We sell fitted furniture to people in small flats, and they keep asking for a double bed that disappears by day.
We need a wall bed cabinet: a shallow cupboard that stands against the wall, with a double bed that folds down out of it.

1. Volume is 1,000 a year, sold as a flat pack. No part as delivered may weigh more than 25 kg.
2. It takes a standard mattress of 1400 x 2000 x 200 mm, which is stored with its bedding on. Mattress and bedding together weigh 15 to 25 kg, depending on the customer.
3. Shut, it is at most 1,750 mm wide and stands at most 550 mm out from the wall, including whatever the hand pulls. It must fit rooms 2,500 mm high.
4. Open, it reaches at most 2,500 mm from the wall. The sleeping surface is 400 to 600 mm above the floor.
5. Shut, it looks like a plain white gloss cupboard. No fittings show on the front or sides, except what the hand pulls.
6. One adult opens it with at most 100 N, and lifts it from level with at most 60 N at the foot.
7. It carries 200 kg spread over the bed, and two people, 180 kg together, when both sit on one edge or one corner. It must not fold up when a 100 kg person kneels at the very head end.
8. It stays shut by itself. If someone lets go or forgets a step, it must not slam or hit the floor.
9. Walls are masonry or solid timber, with skirting up to 90 mm high and 15 mm thick.
10. It is used in dry rooms, and opened and shut daily for ten years.
11. We are a furniture maker with our own board and steel shops. At this volume we won't make press tools for metal, and our tube bender holds only one radius per part.

**Design reasoning**

**Which way it folds, and how much room that takes**

The width limit decides the fold. A bed hinged along its long side needs a cabinet over 2,000 mm wide, and I have 1,750. So the bed stands on its head end and the whole front comes down with it as the bed's underside.

From the centre line outward I need 700 mm of mattress, 15 of clearance, a 25 frame rail, a 10 pivot arm, 2 for bush flange and play, a 10 steel plate and an 18 board. That is 780, or 1,560 over the sides.

In depth, front and frame take 77 mm and the mattress ends at 277. The legs must stow behind it, and they reach 385. The back's face is at 432, so 460 deep boards do.

I put the pivot 330 mm above the floor and 100 behind the front's face. The sleeping surface is then at 330 − 100 + 277 = 507 mm. The front's lower edge swings back and dips as it opens, so the plinth's rear top edge gets a 12 mm bevel.

**Balancing 106 kg**

The moving parts weigh about 106 kg with the mattress. Level, their centre is 779 mm from the pivot: 1,040 N × 0.779 m = 810 N·m. One adult can't handle that unaided.

A counterweight has only 360 mm between pivot and wall. At 300 mm it would weigh about 275 kg. Coil springs could do it, but for a force that rises only from 2,060 to 2,400 N over the 178 mm I use, each would need over a metre of preload. Gas springs give that flat curve if I use about half of a 400 mm stroke.

So there is one 2,060 N gas spring each side, from a ball 763 mm above the pivot to one on the arm's tail. Shut, its line passes 32 mm behind the pivot. Two springs give about 133 N·m. The bed's weight, centred about 31 mm in front of the pivot, takes off 32. The rest presses the front against two rubber bumpers and holds it shut without a lock. Open, the lever has grown to 159 mm: 2 × 2,400 N × 0.159 m = 763 N·m. The 47 N·m left over keeps the bed down and costs about 25 N at the foot to lift.

Customers' bedding varies, so the arm has three ball holes, 16 mm apart, each worth about 10 kg. Different holes left and right give the steps between. Nobody can move a loaded spring by hand, so the upper ball rides on a slider with an M12 jack screw. Its 220 mm of travel exceeds the spring's 200 mm of compression, and the spring goes slack.

Pivot and slider share one 10 mm steel plate, so the spring's force closes in steel and the MDF side carries only the bed and whoever is on it. The spring's axis stands 28 mm off the plate. That is 67 N·m of bending, and a welded rib keeps it from bowing the side. Each pivot is a 20 mm pin in a PTFE-lined bush. While it turns, one spring and half the bed's weight load it with 2,920 N, which over 20 × 11.5 mm is about 13 MPa.

**Keeping it down with somebody in it**

The mattress reaches 232 mm behind the pivot. A 100 kg person kneeling on that edge gives 228 N·m, far more than the 47 that hold the bed down. A hook therefore drops behind a tooth on the right arm. Its pull acts 122 mm from the pivot, so the net 181 N·m loads it with 1,480 N, or about 50 MPa in its 20 x 10 mm shank. The tooth's face is square to the line through the hook's pivot, so load can't throw it out. The user tips the hook's knob forward and it stays released. The shutting side rail pushes it back and resets the catch.

**Getting legs round the front**

Legs on the front would show, so they stow inside. But the front fills the opening and reaches 40 mm past the leg pivot. A straight leg would have to lean outward round that edge, and load would spread it. I bend both legs and their cross bar from one 25 x 3 tube with a knee in each leg. The hand swings the hoop 227 degrees over the foot end. Its foot then lands 57 mm past the pivots toward the head, so load presses it onto its stop pins. A bought index plunger locks it there.

If the legs are forgotten, the arm meets a pin at 95 degrees. At 97, a rigid front would be 8 mm off the floor. But each side rail, with 520 N spread along it, sags by about 13 mm beyond the arm, so the front's edge could still touch. At 95, 330 − 1,828 × sin 5° − 100 × cos 5° leaves 71 mm, or 58 after the sag.

**The frame**

Four horizontal panels can't carry a bed across their seams, so a steel frame does. It is S355 tube, 50 x 25 x 2 round the edge and 50 x 40 x 2 down the middle. Both people over the middle of the centre rail give 1,800 N × 1.975 m / 4 = 889 N·m, about 230 MPa at its screw holes. Side by side on one edge, over about a metre, they give 554 N·m and 220 MPa in the side rail. On the foot edge they give 377 N·m and 170 MPa at the guards' holes in the end rail. Yield is 355. On one foot corner, a leg with a 2 mm wall would see 1,800 N × 131 mm, or 306 MPa, plus 12 in compression. That margin is thin, so the hoop has a 3 mm wall. That gives 1,800 × 131 / 1,022 = 231 MPa, plus 9. It also adds about 1.1 kg near the foot, or 19 N·m, and for that the gas springs have 2,060 N instead of 2,000.

Thirty-six sprung beech slats, 53 x 10, lie in two rows. One person on four slats puts about 44 MPa in each.

**Making it**

Boards are 18 mm MDF, sawn, bored on a router from hidden faces and lacquered white. Cams and dowels join those of the cabinet. Front and back are split, because a full-height front would weigh over 40 kg.

Tubes are sawn and drilled in a jig. Each panel screw and frame bolt clamps one wall and passes a larger hole in the other, so none crushes the tube. Plates, arms, tabs and hook are laser cut, with fits reamed afterwards. Bent tubes keep one radius of two diameters. Slat holders number 72,000 a year, which justifies an injection mould; they are polypropylene and snap into the rails. The handle is a 900 mm anodised aluminium bar, on posts hidden behind it and screwed from inside.

Springs, ball studs, bushes, cams, plunger, buckles, warning label and screws are bought.

**Putting it up**

Plates are screwed to the sides and the arms clipped onto their pivot pins, then plinth, rear rail and backs are joined between them. The top goes on and three steel angles anchor it to the wall. The bed's weight, 679 mm in front of the cabinet, pulls on them with about 320 N (1,040 × 0.679 / 2.225).

The frame is built with slats, panels and legs, and carried in level. Two pins hang it in slots in the arms, and it stands on its legs while four screws go in. With the catch holding the bed down, the slack springs are clipped on. The mattress is laid in and strapped, and the springs are jacked up last, so that they can't lift an empty bed.

**Check against the brief**

1. Met: the heaviest board is a back panel, about 17.5 kg. The steel plates travel apart from the sides, because together they would be near the limit. The assembled bed without its mattress is about 86 kg, though, and needs four people to carry it in.
2. Met: the balance covers about 10 to 30 kg, and the stowed legs clear the mattress by 77 mm for bedding.
3. Met: 1,562 wide over the top, 497 deep with the handle, 2,245 high over the wall angles.
4. Met: 2,235 mm over the legs, surface at 507.
5. Met: only the handle shows. The wall angles stand on the top, at the back.
6. Not met yet: I estimate 84 N at the handle (101 N·m / 1.205 m), or 89 to 99 with friction, and 25 N at the foot, or 40 with seal friction. Part-way up, the foot needs about 45 N, or 60 with friction. Both the 99 and the 60 are right at the limit, and 2.5 kg more than the nearest step allows for adds 8 N part-way up: 68 is a miss. Spring force, ball places and steps must be reworked, with the springs' tolerance in the sum, and then tested.
7. Met by these sums for the rails, and for one person kneeling at the middle of the head end. To be tested: the legs, the slat holders and the plates' seats in the MDF. So is the rest of the head end. Both people on its very edge would pull the hook with about 3,000 N, and the catch is on the right only, so load on the left corner twists the frame.
8. Staying shut is met. Clearing the floor isn't shown: if the legs are forgotten, 58 mm are left under the sagging front at rest, but a bed let go bends further as its arms hit their pins. How far must be worked out from the damping, and tried. The leg hoop misses, as it drops when let go. So does the catch: if someone forgets to slacken the springs and releases it with the mattress off, the bed flies up. For the bed, slamming is to be tested: the springs are ordered damped on push-in and at the end of extension, and the rates need samples.
9. Met for the skirting: the sides are cut out 100 x 20. The six 6 mm wall anchors, at about 53 N each, have yet to be chosen for masonry and for timber.
10. Zinc and paint suit dry rooms. To be tested: 3,650 openings and shuttings, for springs, pivots, catch and leg lock.
11. Met: no metal part needs a press tool, and each bent tube holds one radius, 50 mm in the hoop and 24 in the guards.

There are some weak spots, and two of them, the swinging legs and the unguarded catch, I can't accept. Open, there is a 100 mm gap between mattress and back where a pillow can drop. The legs swing without friction, so the hand must guide them. Their pivots need friction washers that keep the hoop from dropping when let go, and spring washers to press them, since the bolts clamp only the sleeves it turns on. Together they must hold 3.6 kg × 9.81 × 0.26 m, or about 9 N·m. The springs' force, a flat seat for the washers on the round tube and the wear over ten years have to be worked out and tried. The catch must not be released with the mattress off, since the springs would then lift the bed. The springs must be jacked slack before the mattress comes off. A warning label beside the catch says so, but nothing else prevents it. The catch needs a blocker that holds the hook unless the mattress presses it aside. There are no levelling feet, and changing a slat means unbolting a side rail.

The model below doesn't have the friction in the leg pivots or the catch's blocker. It can't be released until both are put right, and the forces in point 6 too.

design.py (build123d, millimetres) builds the pieces and their assembly, and ends with product, the parts list, where each made piece names the folder of its shop programs. Its other words: bodies: what moves as one, the first standing still; joins: how the copies of a body hold; joints: a tree, each at 0 in the pose drawn; after: joints that move first; holds_by: the pair that keeps a setting, or hand, or load; stops: copies that meet at the end of a range; loops: pins that close a linkage; followers: pushed along until they touch; order: each copy with the way it comes from, and how far; show: about six seconds of the product at work; stands: false if it is held, hung or bolted down; mounted: what a wall, door or bench holds; carries: the load of its use; yearly: how many are made in a year; spec: the ratings, loads, sizes and flows of such a product; turn: leaves its place by turning; aside: pushed off its place meanwhile. Part 1 of 2:

FILE: design.py
"""Vertical fold-down wall bed for a 1400 x 2000 mattress, drawn shut. The face of the front is y = 0."""
from math import atan2, cos, degrees, hypot, radians, sin, sqrt

from build123d import *


# Cabinet
WIDTH, HEIGHT, DEPTH = 1560, 2180, 460
BOARD, EDGE_BREAK, TOP_OVERHANG = 18, 1, 1
PLINTH_H, GAP, FRONTS = 70, 4, 4
PLINTH_BEVEL = 12  # lets the front's lower edge swing in
BACK_H, BACK_INSET, REAR_RAIL_H = 850, 10, 110
SKIRTING_H, SKIRTING_T = 100, 20  # the sides are cut out for the skirting, and the rear rail lies above it
INSIDE, CEILING = WIDTH / 2 - BOARD, HEIGHT - BOARD
FRONT_W, FRONT_H = 2 * (INSIDE - GAP), (CEILING - PLINTH_H - 2 * GAP) / FRONTS
FRONT_ZS = [PLINTH_H + GAP + (i + 0.5) * FRONT_H for i in range(FRONTS)]
BACK_Y = DEPTH - BACK_INSET

# Knock-down joints: 15 mm cams on 34 mm bolts, 8 x 30 dowels
CAM_D, CAM_PLAY, CAM_H, CAM_BORE_DEPTH, CAM_REACH = 15, 0.2, 13, 13.5, 34
DOWEL_D, DOWEL_L, BOLT_PILOT, FACE_DEPTH, EDGE_DEPTH = 8, 30, 5, 12, 19
TOP_CAMS, TOP_DOWELS = (60, 400), (92, 368)  # from the front
JOINTS = {"plinth": ((22,), (46,)), "rear rail": ((55,), (23, 87)), "back": ((105, 745), (73, 777))}  # cams, dowels above the lower edge
CROSS_BOARDS = [("plinth", BOARD, 0), ("rear rail", BACK_Y, SKIRTING_H), ("back", BACK_Y, CEILING - 2 * BACK_H), ("back", BACK_Y, CEILING - BACK_H)]  # rear face, lower edge
SIDE_CAMS, SIDE_DOWELS = ([(y - BOARD / 2, z + h) for kind, y, z in CROSS_BOARDS for h in JOINTS[kind][k]] for k in (0, 1))

# Brackets that anchor the top to the wall, and the angle that stops the front and keeps the top from sagging
ANGLE_T, ANGLE_W, ANGLE_FOOT, ANGLE_LEG, ANGLE_XS = 4, 110, 70, 65, (-600, 0, 600)
ANGLE_PITCH, ANGLE_FOOT_HOLE, ANGLE_LEG_HOLE, ANCHOR_HOLE, ANCHOR_SLOT = 80, 35, 45, 6.6, 16  # for two 6 mm wall anchors, with room for the drill
STOP_L, STOP_LEG, STOP_T, STOP_HOLE, BUMPER_X, STOP_PAIR = 1200, 30, 3, 15, 550, 60
STOP_XS = sorted([0] + [s * BUMPER_X + k * STOP_PAIR / 2 for s in (-1, 1) for k in (-1, 1)])  # a pair of screws takes each bumper's push
BUMPER_D, BUMPER_H = 16, 4
SCREW_HOLE, SCREW_PILOT, PILOT_DEPTH = 4.5, 3, 15  # for 4.2 screws in the boards

# Handle
HANDLE_D, HANDLE_L, HANDLE_Z = 14, 900, 1535
POST_D, POST_L, SEAT_D, POST_SEAT, POST_PITCH, HANDLE_THREAD = 12, 25, 10, 2.5, 288, 8.2  # posts hide behind the bar
POST_XS = [POST_PITCH * (i - 1.5) for i in range(4)]

# Counterbalance for 106 kg: about 85 N at the handle opens the bed, and 25 N at its foot lifts it from level
PIVOT_Y, PIVOT_Z, TRAVEL = 100, 330, 90
ARM_BACK, ARM_DOWN = -2, 95  # with the legs forgotten, the sagging front still clears the floor
PLATE_T, PLATE_W, PLATE_R = 10, 100, 20
RIB_T, RIB_H, RIB_L, RIB_U, RIB_V = 6, 30, 700, 670, -23  # keeps the spring, which stands off the plate, from bowing the side
PLATE_SCREW_PITCH, PLATE_HOLE, PLATE_SINK, PLATE_PILOT, PLATE_PILOT_DEPTH = 70, 6.6, 12.6, 4, 15.5
ARM_T, ARM_EDGE, ARM_SCREWS, SPACER_D, SPACER_L = 10, 17, ((-80, -46), (122, -60)), 14, 25  # the screws lie between slats, their heads outside the rail
HANGER_D, HANGER_L, HANGER_V, HANGER_PLAY, HANGER_DROP, HANGER_MOUTH = 12, 38, -60, 0.6, 18, 20  # the bed hangs in each arm by a pin
PIN_D, PIN_HEAD_D, PIN_HEAD_H, PIN_GROOVE, CIRCLIP_T = 20, 30, 10, 19, 1.2  # DIN 471 circlip 20 x 1.2
BUSH_D, BUSH_FLANGE_D, BUSH_FLANGE, SHIM_T = 23, 30, 1.5, 1  # flanged composite bush 20 x 23 x 11.5, DIN 988 shim 20 x 28 x 1
SPRING_L, SPRING_STROKE, SPRING_BODY, SPRING_TUBE, SPRING_ROD, SPRING_FORCE = 938, 400, 471, 28, 14, 2060  # half of a long stroke keeps the force even
BALL_D, BALL_RISE, BALL_THREAD, BALL_THREAD_L, SOCKET_D, SOCKET_END = 16, 16, 10, 20, 25, 32  # M10 ball studs and sockets of a 14/28 gas spring
ARM_GAP, ARM_PLAY, PIN_TIP, WELD_PLAY = 0.5, 1.5, 2.5, 0.2  # each arm floats on its pin, for frames from 1 over to 3 under their width
CRANK_U, CRANK_V = -154, 39  # the lower ball; its lead past dead centre holds the bed shut
CRANK_US = [CRANK_U + 16 * i for i in (-1, 0, 1)]  # its holes, for mattress and bedding of about 30, 20 and 10 kg
ANCHOR = 763  # the upper ball, above the pivot
BED_STOP_D, BED_STOP_R, BED_STOP_L, BED_STOP_RECESS = 16, 100, 19, 2
SPRING_SHUT = hypot(ANCHOR - CRANK_U, CRANK_V)
PLATE_X = INSIDE - PLATE_T
ARM_X = PLATE_X - ARM_GAP - BUSH_FLANGE - ARM_T
BALL_X = ARM_X - BALL_RISE

# Jack: the upper ball rides on a slider. With the bed open and the M12 screw wound out, the spring is slack and can be moved or changed
BAR_W, BAR_T, SLIDER_L, JACK_NUT_L, GUIDE_PITCH = 30, 12, 110, 24, 60  # slider and nut are cut from one flat bar
JACK_D, JACK_L, JACK_TRAVEL, GROOVE_W, GROOVE_DEPTH = 12, 240, 220, 20, 10
SHOULDER_D, SHOULDER_L, SHOULDER_THREAD, SHOULDER_PLAY, PAD_D, PAD_T = 10, 12, 8, 0.4, 18, 1.6  # ISO 7379 shoulder screws on nylon washers
JACK_X, JACK_TIP = PLATE_X - 1 - JACK_D / 2, ANCHOR + SLIDER_L / 2
PLATE_TOP = JACK_TIP + JACK_TRAVEL + BAR_T
GUIDE_US = (ANCHOR - GUIDE_PITCH / 2, ANCHOR + GUIDE_PITCH / 2 + JACK_TRAVEL)
PLATE_SCREWS = [(u, s * PLATE_SCREW_PITCH / 2) for s in (-1, 1) for u in (-30, 40, 400, ANCHOR, PLATE_TOP - 30)]

# Catch: a hook drops behind a tooth of the arm and holds the bed down. Its knob is pulled forward until the hook's head tips past centre, at 40 degrees,
# and keeps it released. As the bed shuts, the side rail pushes the knob back, and the hook is set again
CATCH_U, CATCH_L, CATCH_LEAN, CATCH_BITE, CATCH_PLAY = 190, 120, 40, 12, 4  # it hangs above the pivot, and leans toward the wall; its play allows for the frame's sag and the floor
CATCH_PIN, CATCH_SWING = 45, 60  # a pin in a fork of the hook limits its swing
CATCH_HEAD_R, CATCH_HEAD_ANGLES = 126, (-13, 10, 30)  # the head passes under the rib, and stays behind the rail
KNOB_D, KNOB_H, KNOB_THREAD, KNOB_DEPTH, KNOB_HOLE, KNOB_SINK = 25, 22.5, 6, 12, 6.6, 13.6  # DIN 319 ball knob C25 on a countersunk M6 screw
KNOB = Vector(112, 0).rotate(Axis.Z, -8)
BED_STOP_US = (BED_STOP_R, CATCH_U + CATCH_PIN)
LABEL_W, LABEL_H, LABEL_T, LABEL_Y, LABEL_Z = 100, 70, 0.3, 230, 645  # beside the catch: "Jack both springs slack before you take the mattress off"

# Bed frame
MATTRESS_W, MATTRESS_L, MATTRESS_H, MATTRESS_R, BED_Z = 1400, 2000, 200, 25, 1098
RAIL_W, CENTRE_W, RAIL_H, RAIL_WALL, RAIL_R, PLUG_HEAD = 25, 40, 50, 2, 4, 5
TAB_T, TAB_L, TAB_BOLTS, CENTRE_BOLT, BOLT_HOLE, BOLT_ACCESS, SCREW_ACCESS = 6, 80, (30, 65), 38, 9, 15, 11
FRONT_SCREW_PITCH, FRONT_SCREW_HOLE = 320, 5.5  # wide holes let the panels be aligned
GUARD_D, GUARD_WALL, GUARD_W, GUARD_H, GUARD_R, GUARD_X = 12, 1.5, 300, 180, 24, 350
SLAT_ROWS, SLAT_PITCH, SLAT_W, SLAT_T, SLAT_CAMBER, SLAT_Y = 18, 105, 53, 10, 15, 58
HOLDER_L, HOLDER_WALL, HOLDER_DRAFT, POCKET_W, POCKET_H = 20, 2, 1, SLAT_W + 0.4, SLAT_T + 1.6
PEG_HOLE, PEG_BEAD, PEG_NECK, PEG_L, PEG_PITCH, PEG_CORE = 10, 10.6, RAIL_WALL + 0.3, 6, 32, 6.6
PEG_D = PEG_HOLE - 0.4  # room for the rail's coat, and for the pitch of moulded pegs against that of drilled holes
RAIL_X, RAIL_IN, RAIL_MID = ARM_X - RAIL_W / 2, ARM_X - RAIL_W, BOARD + RAIL_H / 2
END_U = (MATTRESS_L + GUARD_D) / 2  # end rails from the middle of the bed
SIDE_RAIL_L, END_RAIL_L, CENTRE_RAIL_L = 2 * (END_U - PLUG_HEAD) + RAIL_W, 2 * (RAIL_IN - TAB_T), 2 * (END_U - TAB_T) - RAIL_W
SLAT_US = [SLAT_PITCH * (i - (SLAT_ROWS - 1) / 2) for i in range(SLAT_ROWS)]
FRONT_SCREW_ZS = [z + s * FRONT_SCREW_PITCH / 2 for z in FRONT_ZS for s in (-1, 1)]
SLAT_X, SLAT_SPAN = (RAIL_IN + CENTRE_W / 2) / 2, RAIL_IN - CENTRE_W / 2 - 2 * HOLDER_WALL - 1.6  # a slat grows 0.9 as it flattens
SLAT_R = SLAT_SPAN**2 / (8 * SLAT_CAMBER) + SLAT_CAMBER / 2
SLAT_SEAT = SLAT_Y - (POCKET_H - SLAT_T) / 2  # middle of a slat's end
MATTRESS_Y = SLAT_SEAT + SLAT_CAMBER + SLAT_T / 2

# Straps: two lengths meet in a buckle. One is sewn round the socket's bar; the other is drawn through the plug, and its tail lets out for the bedding
STRAP_W, STRAP_T, STRAP_SINK, STRAP_TAIL = 38, 1.5, 5, 250  # they press into the mattress
STRAP_U = 7 * SLAT_PITCH  # between two slats; the head strap turns close to the pivot, below the springs' tubes and the ribs
STRAP_END_Y, STRAP_SCREW_Y, STRAP_PILOT, STRAP_WASHER = BOARD + 2, BOARD + 32, 3.5, 15  # on the rail's inner flank
BUCKLE_W, BUCKLE_H, BUCKLE_SOCKET, BUCKLE_PLUG, BUCKLE_BAR, BUCKLE_BARS = 43.5, 8.5, 41, 22, 4, (-39, 12)
BUCKLE_X, STRAP_Y = (BUCKLE_BARS[1] - BUCKLE_BARS[0]) / 2, MATTRESS_Y + MATTRESS_H - STRAP_SINK
STRAP_RISE = Vector(RAIL_IN - STRAP_T - MATTRESS_W / 2, STRAP_Y - MATTRESS_R - STRAP_SCREW_Y - STRAP_WASHER / 2)  # taut, from the washer to the mattress's shoulder
STRAP_LEAN = degrees(atan2(STRAP_RISE.X, STRAP_RISE.Y))
STRAP_RUNS = [(STRAP_SCREW_Y + STRAP_WASHER / 2 - STRAP_END_Y, MATTRESS_R, STRAP_LEAN), (STRAP_RISE.length, MATTRESS_R, 90 - STRAP_LEAN),
              (MATTRESS_W / 2 - MATTRESS_R - BUCKLE_X, BUCKLE_BAR / 2, -180)]  # straight, inside radius, turn

# Leg hoop: a knee takes each leg round the front's edge, and its foot stands past centre
LEG_Y, LEG_Z, LEG_D, LEG_WALL, LEG_R, LEG_HOLE = 108, 2118, 25, 3, 50, 16.5
LEG_TAIL, LEG_THIGH, LEG_KNEE, LEG_DOWN, LEG_SWING = 25, 140, 72, -52, 227
LEG_STOP_D, LEG_STOP_RS, LEG_STOP_L, LEG_STOP_BACK, LEG_WASHER, LUG_EDGE = 12, (42, 60), 32, 3, 3, 18
SLEEVE_D, SLEEVE_BORE, SLEEVE_L = 16, 10.5, LEG_WASHER + LEG_D + 1  # the M10 bolt clamps the sleeve, and the hoop turns on it
LOCK_R, LOCK_THREAD, LOCK_PITCH, LOCK_THREAD_L, LOCK_PIN, LOCK_TRAVEL, LOCK_HOLE = 40, 16, 1.5, 26, 8, 8, 9  # an index plunger snaps into the leg when it is down
GLIDE_T, GLIDE_L, GLIDE_X = 3, 40, 655
LEGS_OUT_AT = 60  # the bed's tilt at which the hand turns the legs out
LEG_X = RAIL_IN + LEG_WASHER + LEG_D / 2
LEG_DROP = PIVOT_Z - PIVOT_Y + LEG_Y - LEG_D / 2 - GLIDE_T
LEG_SHIN = (LEG_DROP + LEG_THIGH * sin(radians(LEG_DOWN))) / sin(radians(LEG_KNEE - LEG_DOWN))
LEG_FOOT = (LEG_THIGH + LEG_SHIN * cos(radians(LEG_KNEE)), LEG_SHIN * sin(radians(LEG_KNEE)))
STOP_OFFSET = (LEG_D + LEG_STOP_D) / 2
LEG_STOPS = [Vector(sqrt(r**2 - STOP_OFFSET**2), s * STOP_OFFSET).rotate(Axis.Z, a) for r, s, a in zip(LEG_STOP_RS, (1, -1), (LEG_DOWN + LEG_SWING, LEG_DOWN))]  # stowed, down
LUG_PIVOT, LOCK = Vector(LEG_Z - BED_Z - END_U, LEG_Y - RAIL_MID), Vector(LOCK_R, 0).rotate(Axis.Z, LEG_DOWN)

UP, DOWN = (Align.CENTER, Align.CENTER, Align.MIN), (Align.CENTER, Align.CENTER, Align.MAX)
X, Y, Z = Vector(1, 0, 0), Vector(0, 1, 0), Vector(0, 0, 1)
BOTH = (-1, 1)  # left and right, or head and foot


def at(origin, z_dir, x_dir=None):
    return Plane(origin=origin, x_dir=x_dir, z_dir=z_dir).location


def holes(places, d, depth=None):
    with Locations(*places):
        Hole(d / 2, depth)


def turned(profile):
    """Revolves (diameter, z) corners about z."""
    with BuildPart() as part:
        with BuildSketch(Plane.XZ):
            Polygon((0, profile[0][1]), *[(d / 2, z) for d, z in profile], (0, profile[-1][1]), align=None)
        revolve(axis=Axis.Z)
    return part.part


def bent_tube(corners, d, wall, radius):
    with BuildPart() as tube:
        with BuildLine() as path:
            FilletPolyline(*corners, radius=radius)
        with BuildSketch(Plane(corners[0], z_dir=Vector(corners[1]) - Vector(corners[0]))):
            Circle(d / 2)
            Circle(d / 2 - wall, mode=Mode.SUBTRACT)
        sweep(path=path.wire())
    return tube.part


# Boards lie with their bored face on z = 0.
def edge_joint(x, way, cams, dowels):
    """Cam bores, bolt holes and dowel holes at the end of a board that faces along way."""
    holes([(x - way * CAM_REACH, y) for y in cams], CAM_D + CAM_PLAY, CAM_BORE_DEPTH)
    holes([at((x, y, -BOARD / 2), way * X) for y in cams], DOWEL_D, CAM_REACH - DOWEL_D / 2)
    holes([at((x, y, -BOARD / 2), way * X) for y in dowels], DOWEL_D, EDGE_DEPTH)


def side(hand):
    with BuildPart() as board:
        with Locations((CEILING / 2, hand * DEPTH / 2)):
            Box(CEILING, DEPTH, BOARD, align=DOWN)
        chamfer(board.edges().filter_by(Axis.X).group_by(Axis((0, 0, 0), hand * Y))[0], EDGE_BREAK)
        edge_joint(CEILING, 1, [hand * y for y in TOP_CAMS], [hand * y for y in TOP_DOWELS])
        holes([(z, hand * y) for y, z in SIDE_CAMS], BOLT_PILOT, FACE_DEPTH)
        holes([(z, hand * y) for y, z in SIDE_DOWELS], DOWEL_D, FACE_DEPTH)
        holes([(PIVOT_Z + u, hand * PIVOT_Y + v) for u, v in PLATE_SCREWS], PLATE_PILOT, PLATE_PILOT_DEPTH)
        holes([(PIVOT_Z, hand * PIVOT_Y)], PIN_HEAD_D, PIN_HEAD_H)
        holes([(PIVOT_Z + CATCH_U, hand * PIVOT_Y)], SHOULDER_THREAD + 4, GROOVE_DEPTH / 2)  # room for the tip of the catch's screw
        with BuildSketch(), Locations((PIVOT_Z + sum(GUIDE_US) / 2, hand * PIVOT_Y)):  # room for the heads of the slider's screws
            SlotCenterToCenter(GUIDE_US[1] - GUIDE_US[0], GROOVE_W)
        extrude(amount=-GROOVE_DEPTH, mode=Mode.SUBTRACT)
        with BuildSketch(), Locations((0, hand * DEPTH)):
            RectangleRounded(2 * SKIRTING_H, 2 * SKIRTING_T, GROOVE_W / 2)
        extrude(amount=-BOARD, mode=Mode.SUBTRACT)
    return board.part


def make_left_side():
    return side(-1)


def make_right_side():
    return side(1)


def make_top():
    with BuildPart() as board:
        with Locations((0, (TOP_OVERHANG - DEPTH) / 2)):
            Box(WIDTH + 2 * TOP_OVERHANG, DEPTH + TOP_OVERHANG, BOARD, align=DOWN)
        chamfer(board.edges().filter_by(Axis.X).group_by(Axis.Y)[-1], EDGE_BREAK)
        holes([(s * (INSIDE + BOARD / 2), -y) for s in BOTH for y in TOP_CAMS], BOLT_PILOT, FACE_DEPTH)
        holes([(s * (INSIDE + BOARD / 2), -y) for s in BOTH for y in TOP_DOWELS], DOWEL_D, FACE_DEPTH)
        holes([(x, -BOARD - BUMPER_H - STOP_HOLE) for x in STOP_XS], SCREW_PILOT, PILOT_DEPTH)
        holes([(x + s * ANGLE_PITCH / 2, ANGLE_FOOT_HOLE - DEPTH, -BOARD) for x in ANGLE_XS for s in BOTH], SCREW_PILOT, PILOT_DEPTH)
    return board.part


def cross_board(kind, height, bevel=0):
    with BuildPart() as board:
        with Locations((0, height / 2)):
            Box(2 * INSIDE, height, BOARD, align=DOWN)
        if bevel:
            chamfer(board.edges().filter_by(Axis.X).group_by(Axis.Y)[-1].sort_by(Axis.Z)[-1], bevel)
        for s in BOTH:
            edge_joint(s * INSIDE, s, *JOINTS[kind])
    return board.part


def make_plinth():
    return cross_board("plinth", PLINTH_H, PLINTH_BEVEL)


def make_rear_rail():
    return cross_board("rear rail", REAR_RAIL_H)


def make_back_panel():
    return cross_board("back", BACK_H)


def make_front_panel():
    with BuildPart() as board:
        Box(FRONT_W, FRONT_H, BOARD, align=DOWN)
        chamfer(board.edges().group_by(Axis.Z)[0], EDGE_BREAK)
        holes(GridLocations(RAIL_X, FRONT_SCREW_PITCH, 3, 2).locations, SCREW_PILOT, PILOT_DEPTH)
    return board.part


def make_handle_panel():
    with BuildPart() as board:
        add(make_front_panel())
        holes([(x, HANDLE_Z - FRONT_ZS[-2]) for x in POST_XS], SCREW_HOLE)
    return board.part


def make_handle_bar():
    with BuildPart() as bar:
        Cylinder(HANDLE_D / 2, HANDLE_L, rotation=(0, 90, 0))
        chamfer(bar.edges().filter_by(GeomType.CIRCLE), EDGE_BREAK)
        with Locations(*[(x, 0, HANDLE_D / 2) for x in POST_XS]):
            CounterBoreHole(2, SEAT_D / 2, POST_SEAT, POST_SEAT + HANDLE_THREAD)  # M4
    return bar.part


POST_PROFILE = [(POST_D, 0), (POST_D, POST_L - 3), (SEAT_D - 0.1, POST_L - 3), (SEAT_D - 0.1, POST_L - 0.3), (SEAT_D - 0.7, POST_L)]


def make_handle_post():
    with BuildPart() as post:
        add(turned(POST_PROFILE))
        Hole(SCREW_HOLE / 2)
    return post.part


def make_angle_bracket():
    with BuildPart() as angle:
        with BuildSketch(Plane.YZ) as section:
            Polygon((0, 0), (ANGLE_FOOT, 0), (ANGLE_FOOT, ANGLE_T), (ANGLE_T, ANGLE_T), (ANGLE_T, ANGLE_LEG), (0, ANGLE_LEG), align=None)
            fillet(section.vertices().sort_by_distance((ANGLE_T, ANGLE_T))[0], ANGLE_T)
            fillet(section.vertices().sort_by_distance((0, 0))[0], 2 * ANGLE_T)
        extrude(amount=ANGLE_W / 2, both=True)
        fillet(angle.edges().filter_by(Axis.Z).group_by(Axis.Y)[-1] + angle.edges().filter_by(Axis.Y).group_by(Axis.Z)[-1], ANGLE_T)
        holes([(s * ANGLE_PITCH / 2, ANGLE_FOOT_HOLE) for s in BOTH], SCREW_HOLE)
        with BuildSketch(Plane.XZ), Locations(*[(s * ANGLE_PITCH / 2, ANGLE_LEG_HOLE) for s in BOTH]):
            SlotOverall(ANCHOR_SLOT, ANCHOR_HOLE)
        extrude(amount=-ANGLE_T, mode=Mode.SUBTRACT)
    return angle.part

def make_stop_angle():
    with BuildPart() as angle:
        with BuildSketch(Plane.YZ):
            Rectangle(STOP_LEG, STOP_T, align=Align.MIN)
            Rectangle(STOP_T, STOP_LEG, align=Align.MIN)
        extrude(amount=STOP_L / 2, both=True)
        holes([(x, STOP_HOLE) for x in STOP_XS], SCREW_HOLE)
    return angle.part

# Plates have x along the bed and y toward the wall.
def make_cabinet_plate():
    with BuildPart() as plate:
        with BuildSketch():
            with Locations(((PLATE_TOP - PLATE_W / 2) / 2, 0)):
                RectangleRounded(PLATE_TOP + PLATE_W / 2, PLATE_W, PLATE_R)
            with Locations((sum(GUIDE_US) / 2, 0)):
                SlotCenterToCenter(GUIDE_US[1] - GUIDE_US[0], SHOULDER_D + SHOULDER_PLAY, mode=Mode.SUBTRACT)
            with Locations((PLATE_TOP, 0)):  # seat of the jack's nut
                Rectangle(2 * BAR_T, BAR_W + WELD_PLAY, mode=Mode.SUBTRACT)
        extrude(amount=PLATE_T)
        holes([(0, 0)], PIN_D)
        holes([(u, 0) for u in BED_STOP_US], BED_STOP_D + WELD_PLAY)
        holes([(CATCH_U, 0)], SHOULDER_THREAD)  # M8; the catch may go on either side
        with Locations(*[(u, v, PLATE_T) for u, v in PLATE_SCREWS]):
            CounterSinkHole(PLATE_HOLE / 2, PLATE_SINK / 2, counter_sink_angle=90)
    return plate.part


def make_plate_rib():
    with BuildPart() as rib:
        Box(RIB_L, RIB_T, RIB_H, align=UP)
    return rib.part


def make_spring_slider():
    with BuildPart() as slider:
        Box(SLIDER_L, BAR_W, BAR_T, align=UP)
        holes([(0, 0)], BALL_THREAD)  # M10
        holes([(s * GUIDE_PITCH / 2, 0) for s in BOTH], SHOULDER_THREAD)  # M8
    return slider.part


def make_jack_nut():
    with BuildPart() as nut:
        Box(JACK_NUT_L, BAR_W, BAR_T, align=UP)
        Hole(JACK_D / 2)  # M12
    return nut.part


def catch_point(beyond, out):
    """A point near the hook's barb, from the hook's pivot: beyond the tooth's face, and out along it."""
    return Vector(CATCH_L + beyond, -out).rotate(Axis.Z, 180 - CATCH_LEAN)


def make_catch_hook():
    bite, shank, back, belly = CATCH_BITE / 2, 20, 36, -20
    throat, pin, floor, roof = bite + 3, BED_STOP_D / 2, CATCH_PIN - 15, CATCH_PIN + 12
    head = [Vector(CATCH_HEAD_R, 0).rotate(Axis.Z, a) for a in CATCH_HEAD_ANGLES]
    horn = [Vector(p).rotate(Axis.Z, CATCH_SWING) for p in ((floor, pin), (roof, pin), (roof, pin + 12))]
    body, fork = [(belly, belly), *head, (roof, head[-1].Y)], [(roof, -pin), (floor, -pin), *horn, (0, back)]
    barb = [catch_point(*p) for p in ((CATCH_PLAY + 10, throat + shank), (CATCH_PLAY + 22, throat), (CATCH_PLAY + 7, -bite), (CATCH_PLAY, -bite), (CATCH_PLAY, throat), (-shank, throat))]
    with BuildPart() as hook:
        with BuildSketch() as outline:
            Polygon(*body, *fork, *barb, align=None)
            for corners, radius in ((body, 12), (fork, 5), (barb, 2)):
                fillet([outline.vertices().sort_by_distance(p)[0] for p in corners], radius)
        extrude(amount=ARM_T)
        holes([(0, 0)], SHOULDER_D + SHOULDER_PLAY)
        with Locations(at(KNOB, -Z)):
            CounterSinkHole(KNOB_HOLE / 2, KNOB_SINK / 2, counter_sink_angle=90)
    return hook.part


def make_pivot_arm():
    shoulder, ledge = BED_STOP_R * cos(radians(ARM_DOWN)) - BED_STOP_D / 2, BED_STOP_R * sin(radians(ARM_BACK)) - BED_STOP_D / 2
    (head, row), (foot, _), edge, hub, ear = *ARM_SCREWS, HANGER_V - ARM_EDGE, 40, 20
    tail = CRANK_US[0] - ear
    tip, root = [(CATCH_U * X + catch_point(0, out)).rotate(Axis.Z, TRAVEL) for out in (CATCH_BITE / 2, -CATCH_BITE / 2 - 4)]  # the tooth
    corners = [(head - ARM_EDGE, row - ARM_EDGE), (-HANGER_D / 2, edge), (foot + ARM_EDGE, edge), (foot + ARM_EDGE, ledge), (1.5 * hub, ledge), (shoulder, 1.5 * hub),
               (shoulder, BED_STOP_R + 10), (-55, 117), tip, root, (-90, CRANK_V + ear), (tail, CRANK_V + ear), (tail, CRANK_V - ear)]
    with BuildPart() as arm:
        with BuildSketch() as outline:
            Polygon(*corners, align=None)
            fillet([outline.vertices().sort_by_distance(p)[0] for p in corners if p is not tip and p is not root], 8)
            fillet([outline.vertices().sort_by_distance(p)[0] for p in (tip, root)], 2)
            with Locations((HANGER_DROP / 2, HANGER_V)):  # bayonet slot for the hanger pin
                SlotCenterToCenter(HANGER_DROP, HANGER_D + HANGER_PLAY, mode=Mode.SUBTRACT)
            with Locations((HANGER_DROP - (HANGER_D + HANGER_PLAY) / 2, HANGER_V + (HANGER_D + HANGER_PLAY) / 2)):
                RectangleRounded(HANGER_MOUTH, hub, HANGER_D / 2, align=(Align.MIN, Align.MAX), mode=Mode.SUBTRACT)
        extrude(amount=ARM_T)
        with Locations((0, 0, ARM_T), at((0, 0, 0), -Z)):  # either face may take the bush's flange
            CounterSinkHole(BUSH_D / 2, BUSH_D / 2 + BUSH_FLANGE, counter_sink_angle=90)
        holes([(u, CRANK_V) for u in CRANK_US], BALL_THREAD)  # M10
        holes(ARM_SCREWS, 8)  # M8
    return arm.part


PIVOT_GROOVE_Z = INSIDE - ARM_X + SHIM_T + ARM_PLAY
PIVOT_PIN_L = PIVOT_GROOVE_Z + CIRCLIP_T + PIN_TIP
PIVOT_PROFILE = [(PIN_HEAD_D - 0.3, -PIN_HEAD_H), (PIN_HEAD_D - 0.3, 0), (PIN_D + 0.05, 0), (PIN_D + 0.05, PLATE_T - 0.5), (PIN_D - 0.03, PLATE_T - 0.5),
                 (PIN_D - 0.03, PIVOT_PIN_L - 0.5), (PIN_D - 1.03, PIVOT_PIN_L)]  # a head that is trapped in the side, the press seat, the f7 journal
PIVOT_GROOVE = (PIN_GROOVE, PIVOT_GROOVE_Z, CIRCLIP_T + 0.1)


def make_pivot_pin():
    with BuildPart() as pin:
        add(turned(PIVOT_PROFILE))
        with BuildSketch(Plane.XY.offset(PIVOT_GROOVE_Z)):
            Circle(PIN_D)
            Circle(PIN_GROOVE / 2, mode=Mode.SUBTRACT)
        extrude(amount=PIVOT_GROOVE[2], mode=Mode.SUBTRACT)
    return pin.part


def make_hanger_pin():
    return turned([(HANGER_D, 0), (HANGER_D, HANGER_L)])


def make_bed_stop_pin():
    return turned([(BED_STOP_D, 0), (BED_STOP_D, BED_STOP_L)])


def make_leg_stop_pin():
    return turned([(LEG_STOP_D, 0), (LEG_STOP_D, LEG_STOP_L)])


SLEEVE_PROFILE = [(SLEEVE_D, 0), (SLEEVE_D, SLEEVE_L - 0.3), (SLEEVE_D - 0.6, SLEEVE_L)]


def make_leg_sleeve():
    with BuildPart() as sleeve:
        add(turned(SLEEVE_PROFILE))
        Hole(SLEEVE_BORE / 2)
    return sleeve.part


# Rails run along x and lie on the front at z = 0. Each screw clamps one wall and is driven through a larger hole in the other.
def rail(length, width=RAIL_W):
    with BuildPart() as tube:
        with BuildSketch(Plane.YZ), Locations((0, RAIL_H / 2)):
            RectangleRounded(width, RAIL_H, RAIL_R)
            RectangleRounded(width - 2 * RAIL_WALL, RAIL_H - 2 * RAIL_WALL, RAIL_R - RAIL_WALL, mode=Mode.SUBTRACT)
        extrude(amount=length / 2, both=True)
    return tube.part


def flank_holes(flank, us, y, d, width=RAIL_W):
    holes([at((u, flank * width / 2, y - BOARD), Y) for u in us], d, RAIL_R)


def bolt_holes(flank, us, y):
    flank_holes(flank, us, y, BOLT_HOLE)
    flank_holes(-flank, us, y, BOLT_ACCESS)


def long_rail(length, width, slat_flanks):
    with BuildPart() as tube:
        add(rail(length, width))
        holes([(z - BED_Z, 0, 0) for z in FRONT_SCREW_ZS], FRONT_SCREW_HOLE, RAIL_R)
        holes([(z - BED_Z, 0, RAIL_H) for z in FRONT_SCREW_ZS], SCREW_ACCESS, RAIL_R)
        for flank in slat_flanks:
            flank_holes(flank, [u + s * PEG_PITCH / 2 for u in SLAT_US for s in BOTH], SLAT_Y, PEG_HOLE, width)
    return tube.part


def side_rail(hand):
    with BuildPart() as tube:
        add(long_rail(SIDE_RAIL_L, RAIL_W, [-hand]))
        bolt_holes(-hand, [s * (END_U - u) for s in BOTH for u in TAB_BOLTS], RAIL_MID)
        for u, v in ARM_SCREWS:
            bolt_holes(hand, [PIVOT_Z + u - BED_Z], PIVOT_Y + v)
        holes([at((PIVOT_Z - BED_Z, 0, PIVOT_Y + HANGER_V - BOARD), Y)], HANGER_D + WELD_PLAY)  # the pin is welded in the inner wall
        flank_holes(-hand, [s * STRAP_U for s in BOTH], STRAP_SCREW_Y, STRAP_PILOT)
    return tube.part


def make_left_rail():
    return side_rail(-1)


def make_right_rail():
    return side_rail(1)


def make_centre_rail():
    return long_rail(CENTRE_RAIL_L, CENTRE_W, BOTH)


def make_end_rail():
    with BuildPart() as tube:
        add(rail(END_RAIL_L))
        bolt_holes(1, [s * CENTRE_BOLT for s in BOTH], RAIL_MID)
        holes([(s * GUARD_X + k * GUARD_W / 2, 0) for s in BOTH for k in BOTH], GUARD_D + WELD_PLAY)  # the guards are welded in both walls
    return tube.part


def tab(start, end, bolts):
    with BuildPart() as plate:
        with BuildSketch(), Locations(((start + end) / 2, 0)):
            RectangleRounded(end - start, RAIL_H, RAIL_R)
        extrude(amount=TAB_T)
        holes([(u, 0) for u in bolts], BOLT_HOLE)
    return plate.part


def make_corner_tab():
    return tab(-RAIL_W / 2 - 2 * RAIL_WALL, TAB_L, TAB_BOLTS)


def make_centre_tab():
    return tab(-CENTRE_BOLT - LUG_EDGE, CENTRE_BOLT + LUG_EDGE, (-CENTRE_BOLT, CENTRE_BOLT))


def make_leg_lug():
    end, top, half = LUG_PIVOT.X + LOCK.X + LOCK_THREAD, LUG_PIVOT.Y + LUG_EDGE, RAIL_H / 2
    with BuildPart() as lug:
        with BuildSketch() as outline:
            Polygon((-TAB_L, -half), (end, -half), (end, LUG_PIVOT.Y), (LUG_PIVOT.X + LUG_EDGE, top), (LUG_PIVOT.X - LEG_STOP_RS[0], top), (-TAB_L, half), align=None)
            fillet(outline.vertices(), 2 * RAIL_R)
        extrude(amount=TAB_T)
        holes([(-u, 0) for u in TAB_BOLTS], BOLT_HOLE)
        holes([LUG_PIVOT], SLEEVE_BORE)
        holes([LUG_PIVOT + stop for stop in LEG_STOPS], LEG_STOP_D + WELD_PLAY)
        holes([LUG_PIVOT + LOCK], LOCK_THREAD)  # M16 x 1.5; the lock may go on either side
    return lug.part


GUARD_PATH = [(-GUARD_W / 2, 0, 0), (-GUARD_W / 2, 0, GUARD_H), (GUARD_W / 2, 0, GUARD_H), (GUARD_W / 2, 0, 0)]
LEG_PATH = [(-LEG_X, -LEG_TAIL, 0), (-LEG_X, LEG_THIGH, 0), (-LEG_X, *LEG_FOOT), (LEG_X, *LEG_FOOT), (LEG_X, LEG_THIGH, 0), (LEG_X, -LEG_TAIL, 0)]


def make_mattress_guard():
    return bent_tube(GUARD_PATH, GUARD_D, GUARD_WALL, GUARD_R)


def make_leg_hoop():
    with BuildPart() as hoop:
        add(bent_tube(LEG_PATH, LEG_D, LEG_WALL, LEG_R))
        holes([at((s * LEG_X, 0, 0), X) for s in BOTH], LEG_HOLE, LEG_D)
        holes([at((s * LEG_X, LOCK_R, 0), X) for s in BOTH], LOCK_HOLE, LEG_D)  # through both walls, so that they are drilled from outside
    return hoop.part


def make_slat():
    with BuildPart() as slat:
        with BuildLine() as camber:
            ThreePointArc((-SLAT_SPAN / 2, 0), (0, SLAT_CAMBER), (SLAT_SPAN / 2, 0))
        with BuildSketch(Plane(camber.line @ 0, Z, camber.line % 0)):
            RectangleRounded(SLAT_W, SLAT_T, 2)
        sweep()
    return slat.part


def make_slat_holder():
    with BuildPart() as holder:
        with BuildSketch():
            RectangleRounded(POCKET_W + 2 * HOLDER_WALL, POCKET_H + 2 * HOLDER_WALL, 1 + HOLDER_WALL)
        extrude(amount=HOLDER_L, taper=-HOLDER_DRAFT)
        with BuildSketch(Plane.XY.offset(HOLDER_WALL)):
            RectangleRounded(POCKET_W, POCKET_H, 1)
        extrude(amount=HOLDER_L, taper=-HOLDER_DRAFT, mode=Mode.SUBTRACT)
        back, floor = holder.faces().filter_by(Plane.XY).sort_by(Axis.Z)[:2]
        fillet(back.edges() + floor.edges(), HOLDER_WALL / 4)
        with GridLocations(PEG_PITCH, 0, 2, 1):  # hollow pegs, with a barb that snaps behind the rail's wall; the slat's end keeps them in too
            add(turned([(PEG_HOLE - 0.6, -PEG_L), (PEG_BEAD, -PEG_NECK - 0.5), (PEG_BEAD, -PEG_NECK), (PEG_D, -PEG_NECK), (PEG_D, 0)]))
        with BuildSketch(Plane.XY.offset(HOLDER_WALL)), GridLocations(PEG_PITCH, 0, 2, 1):
            Circle(PEG_CORE / 2)
        extrude(amount=-HOLDER_WALL - PEG_L, taper=HOLDER_DRAFT, mode=Mode.SUBTRACT)
    return holder.part


def make_strap():
    start = Vector(RAIL_IN - STRAP_T / 2, STRAP_END_Y)
    with BuildPart() as strap:
        with BuildLine() as path:
            point, way = start, Y
            for straight, radius, turn in STRAP_RUNS:
                arc = JernArc(Line(point, point + straight * way) @ 1, way, radius + STRAP_T / 2, turn)
                point, way = arc @ 1, arc % 1
            Line(point, point + STRAP_TAIL * way)
        with BuildSketch(Plane(start, Z, Y)):
            Rectangle(STRAP_W, STRAP_T)
        sweep(path=path.wire())
        holes([at((RAIL_IN, STRAP_SCREW_Y, 0), X)], SCREW_HOLE, 2 * STRAP_T)
    return strap.part


# Bought parts
def make_mattress():
    with BuildPart() as mattress:
        Box(MATTRESS_W, MATTRESS_H, MATTRESS_L)
        fillet(mattress.edges(), MATTRESS_R)
    return mattress.part


def make_warning_label():
    with BuildPart() as label:
        with BuildSketch():
            RectangleRounded(LABEL_H, LABEL_W, 3)
        extrude(amount=LABEL_T)
    return label.part


def ball_socket(x, way):
    with Locations((x, 0, 0.2 * BALL_D)):
        Cylinder(SOCKET_D / 2, BALL_D)
    with Locations(at((x + way * SOCKET_END, 0, 0), way * X)):
        Cylinder(BALL_D / 2, SOCKET_END - 0.4 * SOCKET_D, align=DOWN)
    with Locations((x, 0)):
        Sphere(BALL_D / 2 + 0.1, mode=Mode.SUBTRACT)


def make_ball_stud():
    with BuildPart() as stud:
        with BuildSketch():
            RegularPolygon(13 / 2, 6, major_radius=False)
        extrude(amount=0.35 * BALL_RISE)
        Cylinder(0.27 * BALL_D, BALL_RISE, align=UP)
        Cylinder(BALL_THREAD / 2, BALL_THREAD_L, align=DOWN)
        with Locations((0, 0, BALL_RISE)):
            Sphere(BALL_D / 2)
    return stud.part


def make_gas_spring_tube():
    with BuildPart() as tube:
        with Locations(at((SOCKET_END, 0, 0), X)):
            Cylinder(SPRING_TUBE / 2, SPRING_BODY, align=UP)
        fillet(tube.edges().filter_by(GeomType.CIRCLE), 3)
        holes([at((SOCKET_END + SPRING_BODY, 0, 0), X)], SPRING_ROD + 0.2, SPRING_BODY - 6)
        ball_socket(0, 1)
    return tube.part


def make_gas_spring_rod():
    with BuildPart() as rod:
        with Locations(at((SPRING_L - SOCKET_END, 0, 0), X)):
            Cylinder(SPRING_ROD / 2, SPRING_L - SPRING_STROKE - 2 * SOCKET_END - 8, align=DOWN)
        ball_socket(SPRING_L, -1)
    return rod.part


def make_lock_body():
    with BuildPart() as body:
        Cylinder(LOCK_THREAD / 2, LOCK_THREAD_L, align=DOWN)
        with BuildSketch():
            RegularPolygon(19 / 2, 6, major_radius=False)
        extrude(amount=8)
        Hole(LOCK_PIN / 2 + 0.03)
    return body.part


def make_lock_pin():
    tip = -LOCK_THREAD_L - LOCK_TRAVEL
    return turned([(LOCK_PIN - 1.3, tip), (LOCK_PIN, tip + 0.65), (LOCK_PIN, 8.3), (19, 8.3), (20, 19), (31, 25), (31, 30), (22, 36), (10, 37.3)])


def make_catch_knob():
    with BuildPart() as knob:
        with Locations((0, 0, KNOB_H - KNOB_D / 2)):
            Sphere(KNOB_D / 2)
        split(bisect_by=Plane.XY)
        Cylinder(KNOB_THREAD / 2, KNOB_DEPTH, align=UP, mode=Mode.SUBTRACT)
    return knob.part


def buckle_end(length, bar):
    """One half from the joint at x = 0 outward, with a slot on each side of the bar for the strap."""
    with Locations((length / 2, 0)):
        Box(abs(length), BUCKLE_W, BUCKLE_H, align=UP)
    with Locations((bar, 0)):
        Box(3 * BUCKLE_BAR, STRAP_W + 1, BUCKLE_H, align=UP, mode=Mode.SUBTRACT)
    with Locations(at((bar, 0, BUCKLE_BAR / 2 + 1), Y)):
        Cylinder(BUCKLE_BAR / 2, BUCKLE_W)


def make_buckle_socket():
    with BuildPart() as socket:
        buckle_end(-BUCKLE_SOCKET, BUCKLE_BARS[0])
        with Locations((-15, 0, BUCKLE_H / 2)):
            Box(30, 36.5, BUCKLE_H - 3, mode=Mode.SUBTRACT)
        with Locations((-17.5, 0, BUCKLE_H / 2)):  # windows for the prongs
            Box(20, BUCKLE_W, BUCKLE_H - 3, mode=Mode.SUBTRACT)
        holes([(-17.5, s * 29) for s in BOTH], 25)
    return socket.part

def make_buckle_plug():
    with BuildPart() as plug:
        buckle_end(BUCKLE_PLUG, BUCKLE_BARS[1])
        with Locations((BUCKLE_PLUG, 0)):  # the strap leaves under the end bar, which nips its tail
            Box(2 * BUCKLE_BAR, STRAP_W + 1, BUCKLE_BAR + 1 + STRAP_T, align=UP, mode=Mode.SUBTRACT)
        with BuildSketch(Plane.XY.offset(1.7)):
            Polygon((0, 14), (0, 18), (-7.7, 18), (-7.7, 21.7), (-18, 20.5), (-29, 10), (-29, 7.5), (-18, 14), align=None)
            mirror(about=Plane.XZ)
        extrude(amount=BUCKLE_H - 3.4)
    return plug.part

def make_cam():
    with BuildPart() as cam:
        Cylinder(CAM_D / 2, CAM_H, align=DOWN)
        holes([(1.1, 0, -CAM_H)], 10, CAM_H - 3)  # the off-centre track draws the bolt's head in
        with BuildSketch(Plane.XZ), Locations((CAM_D * 0.45, -BOARD / 2)):
            Rectangle(CAM_D / 2, 4.6)
        revolve(axis=Axis.Z, revolution_arc=200, mode=Mode.SUBTRACT)
        holes([at((CAM_D / 2, 0, -BOARD / 2), X)], 7.4, CAM_D / 2)
        with Locations((CAM_D / 2, 0, -BOARD / 2)):
            Box(CAM_D, 7.4, CAM_H, align=DOWN, mode=Mode.SUBTRACT)
        Box(7.5, 1.3, 4.4, mode=Mode.SUBTRACT)
        Box(1.3, 7.5, 4.4, mode=Mode.SUBTRACT)
    return cam.part


def make_cam_bolt():
    return turned([(4.3, -11), (6.2, -9), (6.2, 0), (7.5, 0), (7.5, 1.5), (6, 1.5), (6, 25), (4, 26), (4, 30), (6.8, 30.4), (6.8, 31.6), (5.2, 32.4)])


def make_dowel():
    return turned([(DOWEL_D - 2, -DOWEL_L / 2), (DOWEL_D, 1 - DOWEL_L / 2), (DOWEL_D, DOWEL_L / 2 - 1), (DOWEL_D - 2, DOWEL_L / 2)])


def screw(profile, key):
    with BuildPart() as part:
        add(turned(profile))
        with BuildSketch(Plane.XY.offset(profile[-1][1])):
            RegularPolygon(key / 2, 6, major_radius=False)
        extrude(amount=-key / 2, mode=Mode.SUBTRACT)
    return part.part


def cap_screw(length):
    return screw([(8, -length), (8, 0), (13, 0), (13, 8)], 6)


def shoulder_screw():
    return screw([(SHOULDER_THREAD, -13), (SHOULDER_THREAD, 0), (SHOULDER_D, 0), (SHOULDER_D, SHOULDER_L), (16, SHOULDER_L), (16, SHOULDER_L + 7)], 5)


def jack_screw():
    with BuildPart() as bolt:
        add(turned([(JACK_D - 1.2, -JACK_L), (JACK_D, 0.6 - JACK_L), (JACK_D, 0)]))
        with BuildSketch():
            RegularPolygon(18 / 2, 6, major_radius=False)
        extrude(amount=7.5)
    return bolt.part


def tapping_screw(length):
    return screw([(0.8, -length), (4.2, 3.4 - length), (4.2, 0), (8, 0), (8, 2), (5.2, 3.5)], 2.5)


def washer(bore, d, t):
    with BuildPart() as ring:
        Cylinder(d / 2, t, align=UP)
        Hole(bore / 2)
    return ring.part


def locknut(d, flats, hexagon, height):
    with BuildPart() as nut:
        with BuildSketch():
            RegularPolygon(flats / 2, 6, major_radius=False)
        extrude(amount=hexagon)
        Cylinder(flats / 2 - 0.5, height, align=UP)
        Hole(d / 2)
    return nut.part


def clip(bore, d, t, mouth):
    with BuildPart() as ring:
        add(washer(bore, d, t))
        with Locations((d / 2, 0)):
            Box(d, mouth, t, align=UP, mode=Mode.SUBTRACT)
    return ring.part


def make_bush():
    with BuildPart() as bush:
        add(turned([(BUSH_D, -ARM_T), (BUSH_D, 0), (BUSH_FLANGE_D, 0), (BUSH_FLANGE_D, BUSH_FLANGE)]))
        Hole(PIN_D / 2)
    return bush.part


def plug(a, b, r, wall, head, depth):
    with BuildPart() as part:
        for inset, height, mode in ((0, head, Mode.ADD), (wall - 0.04, -depth, Mode.ADD), (wall + 2, -depth, Mode.SUBTRACT)):
            with BuildSketch():
                Circle(r - inset) if a == b else RectangleRounded(a - 2 * inset, b - 2 * inset, max(r - inset, 0.5))
            extrude(amount=height, mode=mode)
    return part.part


# Places. Copies run from left to right, and from head to foot.
def inward(hand, x, y=0, z=0):
    return at((hand * x, y, z), -hand * X, Z)


def upright(hand, x, thickness, y, z):
    """A flat plate that lies the same way round on both sides, with its inner face at x."""
    return at((hand * (x + thickness / 2) + thickness / 2, y, z), -X, Z)


HEAD_Z, FOOT_Z = BED_Z - END_U, BED_Z + END_U
BALLS = (PIVOT_Y, PIVOT_Z + ANCHOR), (PIVOT_Y + CRANK_V, PIVOT_Z + CRANK_U)
SPRING_WAY = Vector(0, CRANK_V, CRANK_U - ANCHOR).normalized()
HOOP = Pos(0, LEG_Y, LEG_Z) * Rot(90 - LEG_DOWN - LEG_SWING, 0, 0)
CAM_JOINTS = [(Vector(s * INSIDE, y, z), -s * X, Y) for s in BOTH for y, z in SIDE_CAMS] + [(Vector(s * (INSIDE + BOARD / 2), y, CEILING), -Z, -s * X) for s in BOTH for y in TOP_CAMS]
DOWEL_JOINTS = [(Vector(s * INSIDE, y, z), -s * X) for s in BOTH for y, z in SIDE_DOWELS] + [(Vector(s * (INSIDE + BOARD / 2), y, CEILING), -Z) for s in BOTH for y in TOP_DOWELS]
ANGLES, STOP = [at((x, DEPTH, HEIGHT), Z, -X) for x in ANGLE_XS], at((0, BOARD + BUMPER_H, CEILING), -Z, -X)
ANGLE_SEATS = [place * Pos(s * ANGLE_PITCH / 2, ANGLE_FOOT_HOLE, ANGLE_T) for place in ANGLES for s in BOTH] + [STOP * Pos(x, STOP_HOLE, STOP_T) for x in STOP_XS]
GUIDE_SEATS = [at((s * PLATE_X, PIVOT_Y, PIVOT_Z + ANCHOR + k * GUIDE_PITCH / 2), s * X) for s in BOTH for k in BOTH]
CATCH_SEAT = inward(1, PLATE_X, PIVOT_Y, PIVOT_Z + CATCH_U)
KNOB_SEAT = CATCH_SEAT * Pos(KNOB.X, KNOB.Y, PAD_T)
ARM_SEATS = [inward(s, ARM_X - RAIL_WALL, PIVOT_Y + v, PIVOT_Z + u) for s in BOTH for u, v in ARM_SCREWS]
LOCK_SEAT = inward(1, RAIL_IN, LEG_Y + LOCK.Y, LEG_Z + LOCK.X)
TAB_SEATS = [at((k * CENTRE_BOLT, RAIL_MID, BED_Z + s * (END_U - RAIL_W / 2)), s * Z) for s in BOTH for k in BOTH]
TAB_SEATS += [at((s * RAIL_IN, RAIL_MID, BED_Z + k * (END_U - u)), s * X) for s in BOTH for k in BOTH for u in TAB_BOLTS]
HOLDER_SEATS = [(-RAIL_IN, X), (-CENTRE_W / 2, -X), (CENTRE_W / 2, X), (RAIL_IN, -X)]
STRAP_SEATS = [inward(s, RAIL_IN - STRAP_T, STRAP_SCREW_Y, BED_Z + k * STRAP_U) for k in BOTH for s in BOTH]
BUCKLES = [at((BUCKLE_X - BUCKLE_BARS[1], STRAP_Y + STRAP_T - 1, BED_Z + k * STRAP_U), Y, X) for k in BOTH]


def copies(name, first, last=None):
    return [f"{name}-{n}" for n in range(first, (last or first) + 1)]


def batch(name, count, k):
    """The k-th lot of count copies, from 0."""
    return copies(name, k * count + 1, (k + 1) * count)


def put(names, way, travel):
    return {"put": [names] if isinstance(names, str) else names, "from": list(way), "travel": travel}


def group(name, first, *steps):
    return {"group": name, "steps": [{"put": [first]}, *steps]}


def spring_parts(n):
    return [f"Gas spring tube-{n}", f"Gas spring rod-{n}", *batch("Ball stud", 2, n - 1)]


def side_steps(k, name):
    inner, n = -BOTH[k] * X, k + 1
    catch = [put("Slide washer-5", inner, 10), put("@catch", inner, 30), put("Shoulder screw-5", inner, 40), put("Warning label-1", inner, 10)] if name == "Right" else []
    return [
        group(f"{name} plate", f"Cabinet plate-{n}", put([*batch("Bed stop pin", 2, k), f"Plate rib-{n}"], inner, 30), put(f"Jack nut-{n}", Z, 20), put(f"Pivot pin-{n}", -inner, 30),
              put(f"Spring slider-{n}", inner, 40), put(batch("Slide washer", 2, k), -inner, 20), put(batch("Shoulder screw", 2, k), -inner, 40), put(f"Jack screw-{n}", Z, JACK_L + 10)),
        group(f"{name} arm", f"Pivot arm-{n}", put(f"Pivot bush-{n}", -inner, 20)),
        group(f"{name} side", f"{name} side-1", put(f"@{name} plate", inner, 30), put(batch("Plate screw", len(PLATE_SCREWS), k), inner, 60),
              put(f"@{name} arm", inner, 40), put(f"Shim-{n}", inner, 20), put(f"Circlip-{n}", inner, 20), *catch, put(spring_parts(n), inner, 60),
              put(batch("Cam bolt", len(SIDE_CAMS), k) + batch("Dowel", len(SIDE_DOWELS), k), inner, 30))]


def frame_steps():
    steps = [group("centre rail", "Centre rail-1", put("Centre tab-1", -Z, 20), put("Centre tab-2", Z, 20), *[put(batch("Slat holder", SLAT_ROWS, k + 1), s * X, 20) for k, s in enumerate(BOTH)]),
             group("head rail", "End rail-1", put("Corner tab-1", -X, 20), put("Corner tab-2", X, 20), put(copies("Mattress guard", 1, 2), Y, 60)),
             group("foot rail", "End rail-2", put("Leg lug-1", -X, 20), put("Leg lug-2", X, 20), put(copies("Leg stop pin", 1, 2), -X, 20),
                   put(copies("Leg stop pin", 3, 4), X, 20), put(copies("Mattress guard", 3, 4), Y, 60),
                   put("Lock nut-1", -X, 20), put(["Lock body-1", "Lock pin-1"], -X, 50))]
    for k, name in enumerate(("Left", "Right")):
        steps.append(group(f"{name} rail", f"{name} rail-1", put(f"Hanger pin-{k + 1}", BOTH[k] * X, 50), put(f"Rail plug-{2 * k + 1}", -Z, 30), put(f"Rail plug-{2 * k + 2}", Z, 30),
                           put(batch("Slat holder", SLAT_ROWS, 3 * k), -BOTH[k] * X, 20)))
        steps.append({"group": f"straps {k + 1}", "steps": [{"put": [f"Buckle socket-{k + 1}", f"Buckle plug-{k + 1}"]}, {"put": batch("Strap", 2, k), "in_place": "threaded"}]})
    return steps


def bed_steps():
    steps = []
    for k, name in enumerate(("head", "foot")):
        steps += [put(f"@{name} rail", BOTH[k] * Z, 100), put(batch("Frame bolt", 2, k), BOTH[k] * Z, 50), put(batch("Frame nut", 2, k), -BOTH[k] * Z, 20)]
    for k, name in enumerate(("Left", "Right")):
        out = BOTH[k] * X
        steps += [put(batch("Slat", SLAT_ROWS, k), out, 30), put(f"@{name} rail", out, 60), put(batch("Frame bolt", 4, k + 1), out, 50), put(batch("Frame nut", 4, k + 1), -out, 20)]
    steps += [put(name, -Y, 30) for name in ("Front panel-1", "Front panel-2", "@handle panel", "Front panel-3")]
    steps += [put(copies("Front screw", 1, 3 * len(FRONT_SCREW_ZS)), Y, 80), put("@straps 1", Y, 280), put("@straps 2", Y, 280)]
    for k, s in enumerate(BOTH):
        steps += [put([f"Strap washer-{n}" for n in (k + 1, k + 3)], -s * X, 10), put([f"Strap screw-{n}" for n in (k + 1, k + 3)], -s * X, 20)]
    unbuckled = {copy: [0, DEPTH, 0] for copy in copies("Strap", 1, 4) + copies("Buckle socket", 1, 2) + copies("Buckle plug", 1, 2)}  # laid aside for the mattress
    steps += [put("Mattress-1", Y, 220) | {"aside": unbuckled}, put("@legs", Y, 250)]
    for k, s in enumerate(BOTH):
        steps += [put(f"Leg washer-{k + 1}", Y, 40), put(f"Leg sleeve-{k + 1}", s * X, 40), put(f"Bolt washer-{k + 1}", s * X, 10),
                  put(f"Leg bolt-{k + 1}", s * X, 60), put(f"Leg nut-{k + 1}", -s * X, 20)]
    return steps


def made(name, material, finish, **more):
    return {name: {"folder": name.lower().replace(" ", "_"), "material": material, "finish": finish, **more}}


def thread(d, pitch, start, end):
    return [{"male": True, "d": d, "pitch": pitch, "from": [0, 0, start], "to": [0, 0, end]}]


def bought(name, material, finish, grams, **more):
    return {"bought": name, "material": material, "finish": finish, "grams": grams, **more}


# Going in, the damping adds 200 N at 50 mm/s. Coming out, an oil cushion holds back 600 N at 10 mm/s over the last 50 mm, so the bed shuts softly
GAS_SPRING = f"gas spring 14/28, stroke {SPRING_STROKE}, length {SPRING_L}, {SPRING_FORCE} N, ball sockets, damped on push-in and at the end of extension"
LEG_LOCK, BUCKLE = "index plunger M16x1.5, pin 8, travel 8, no rest position", "side-release buckle 38 mm, acetal, black"
PIECES = {}
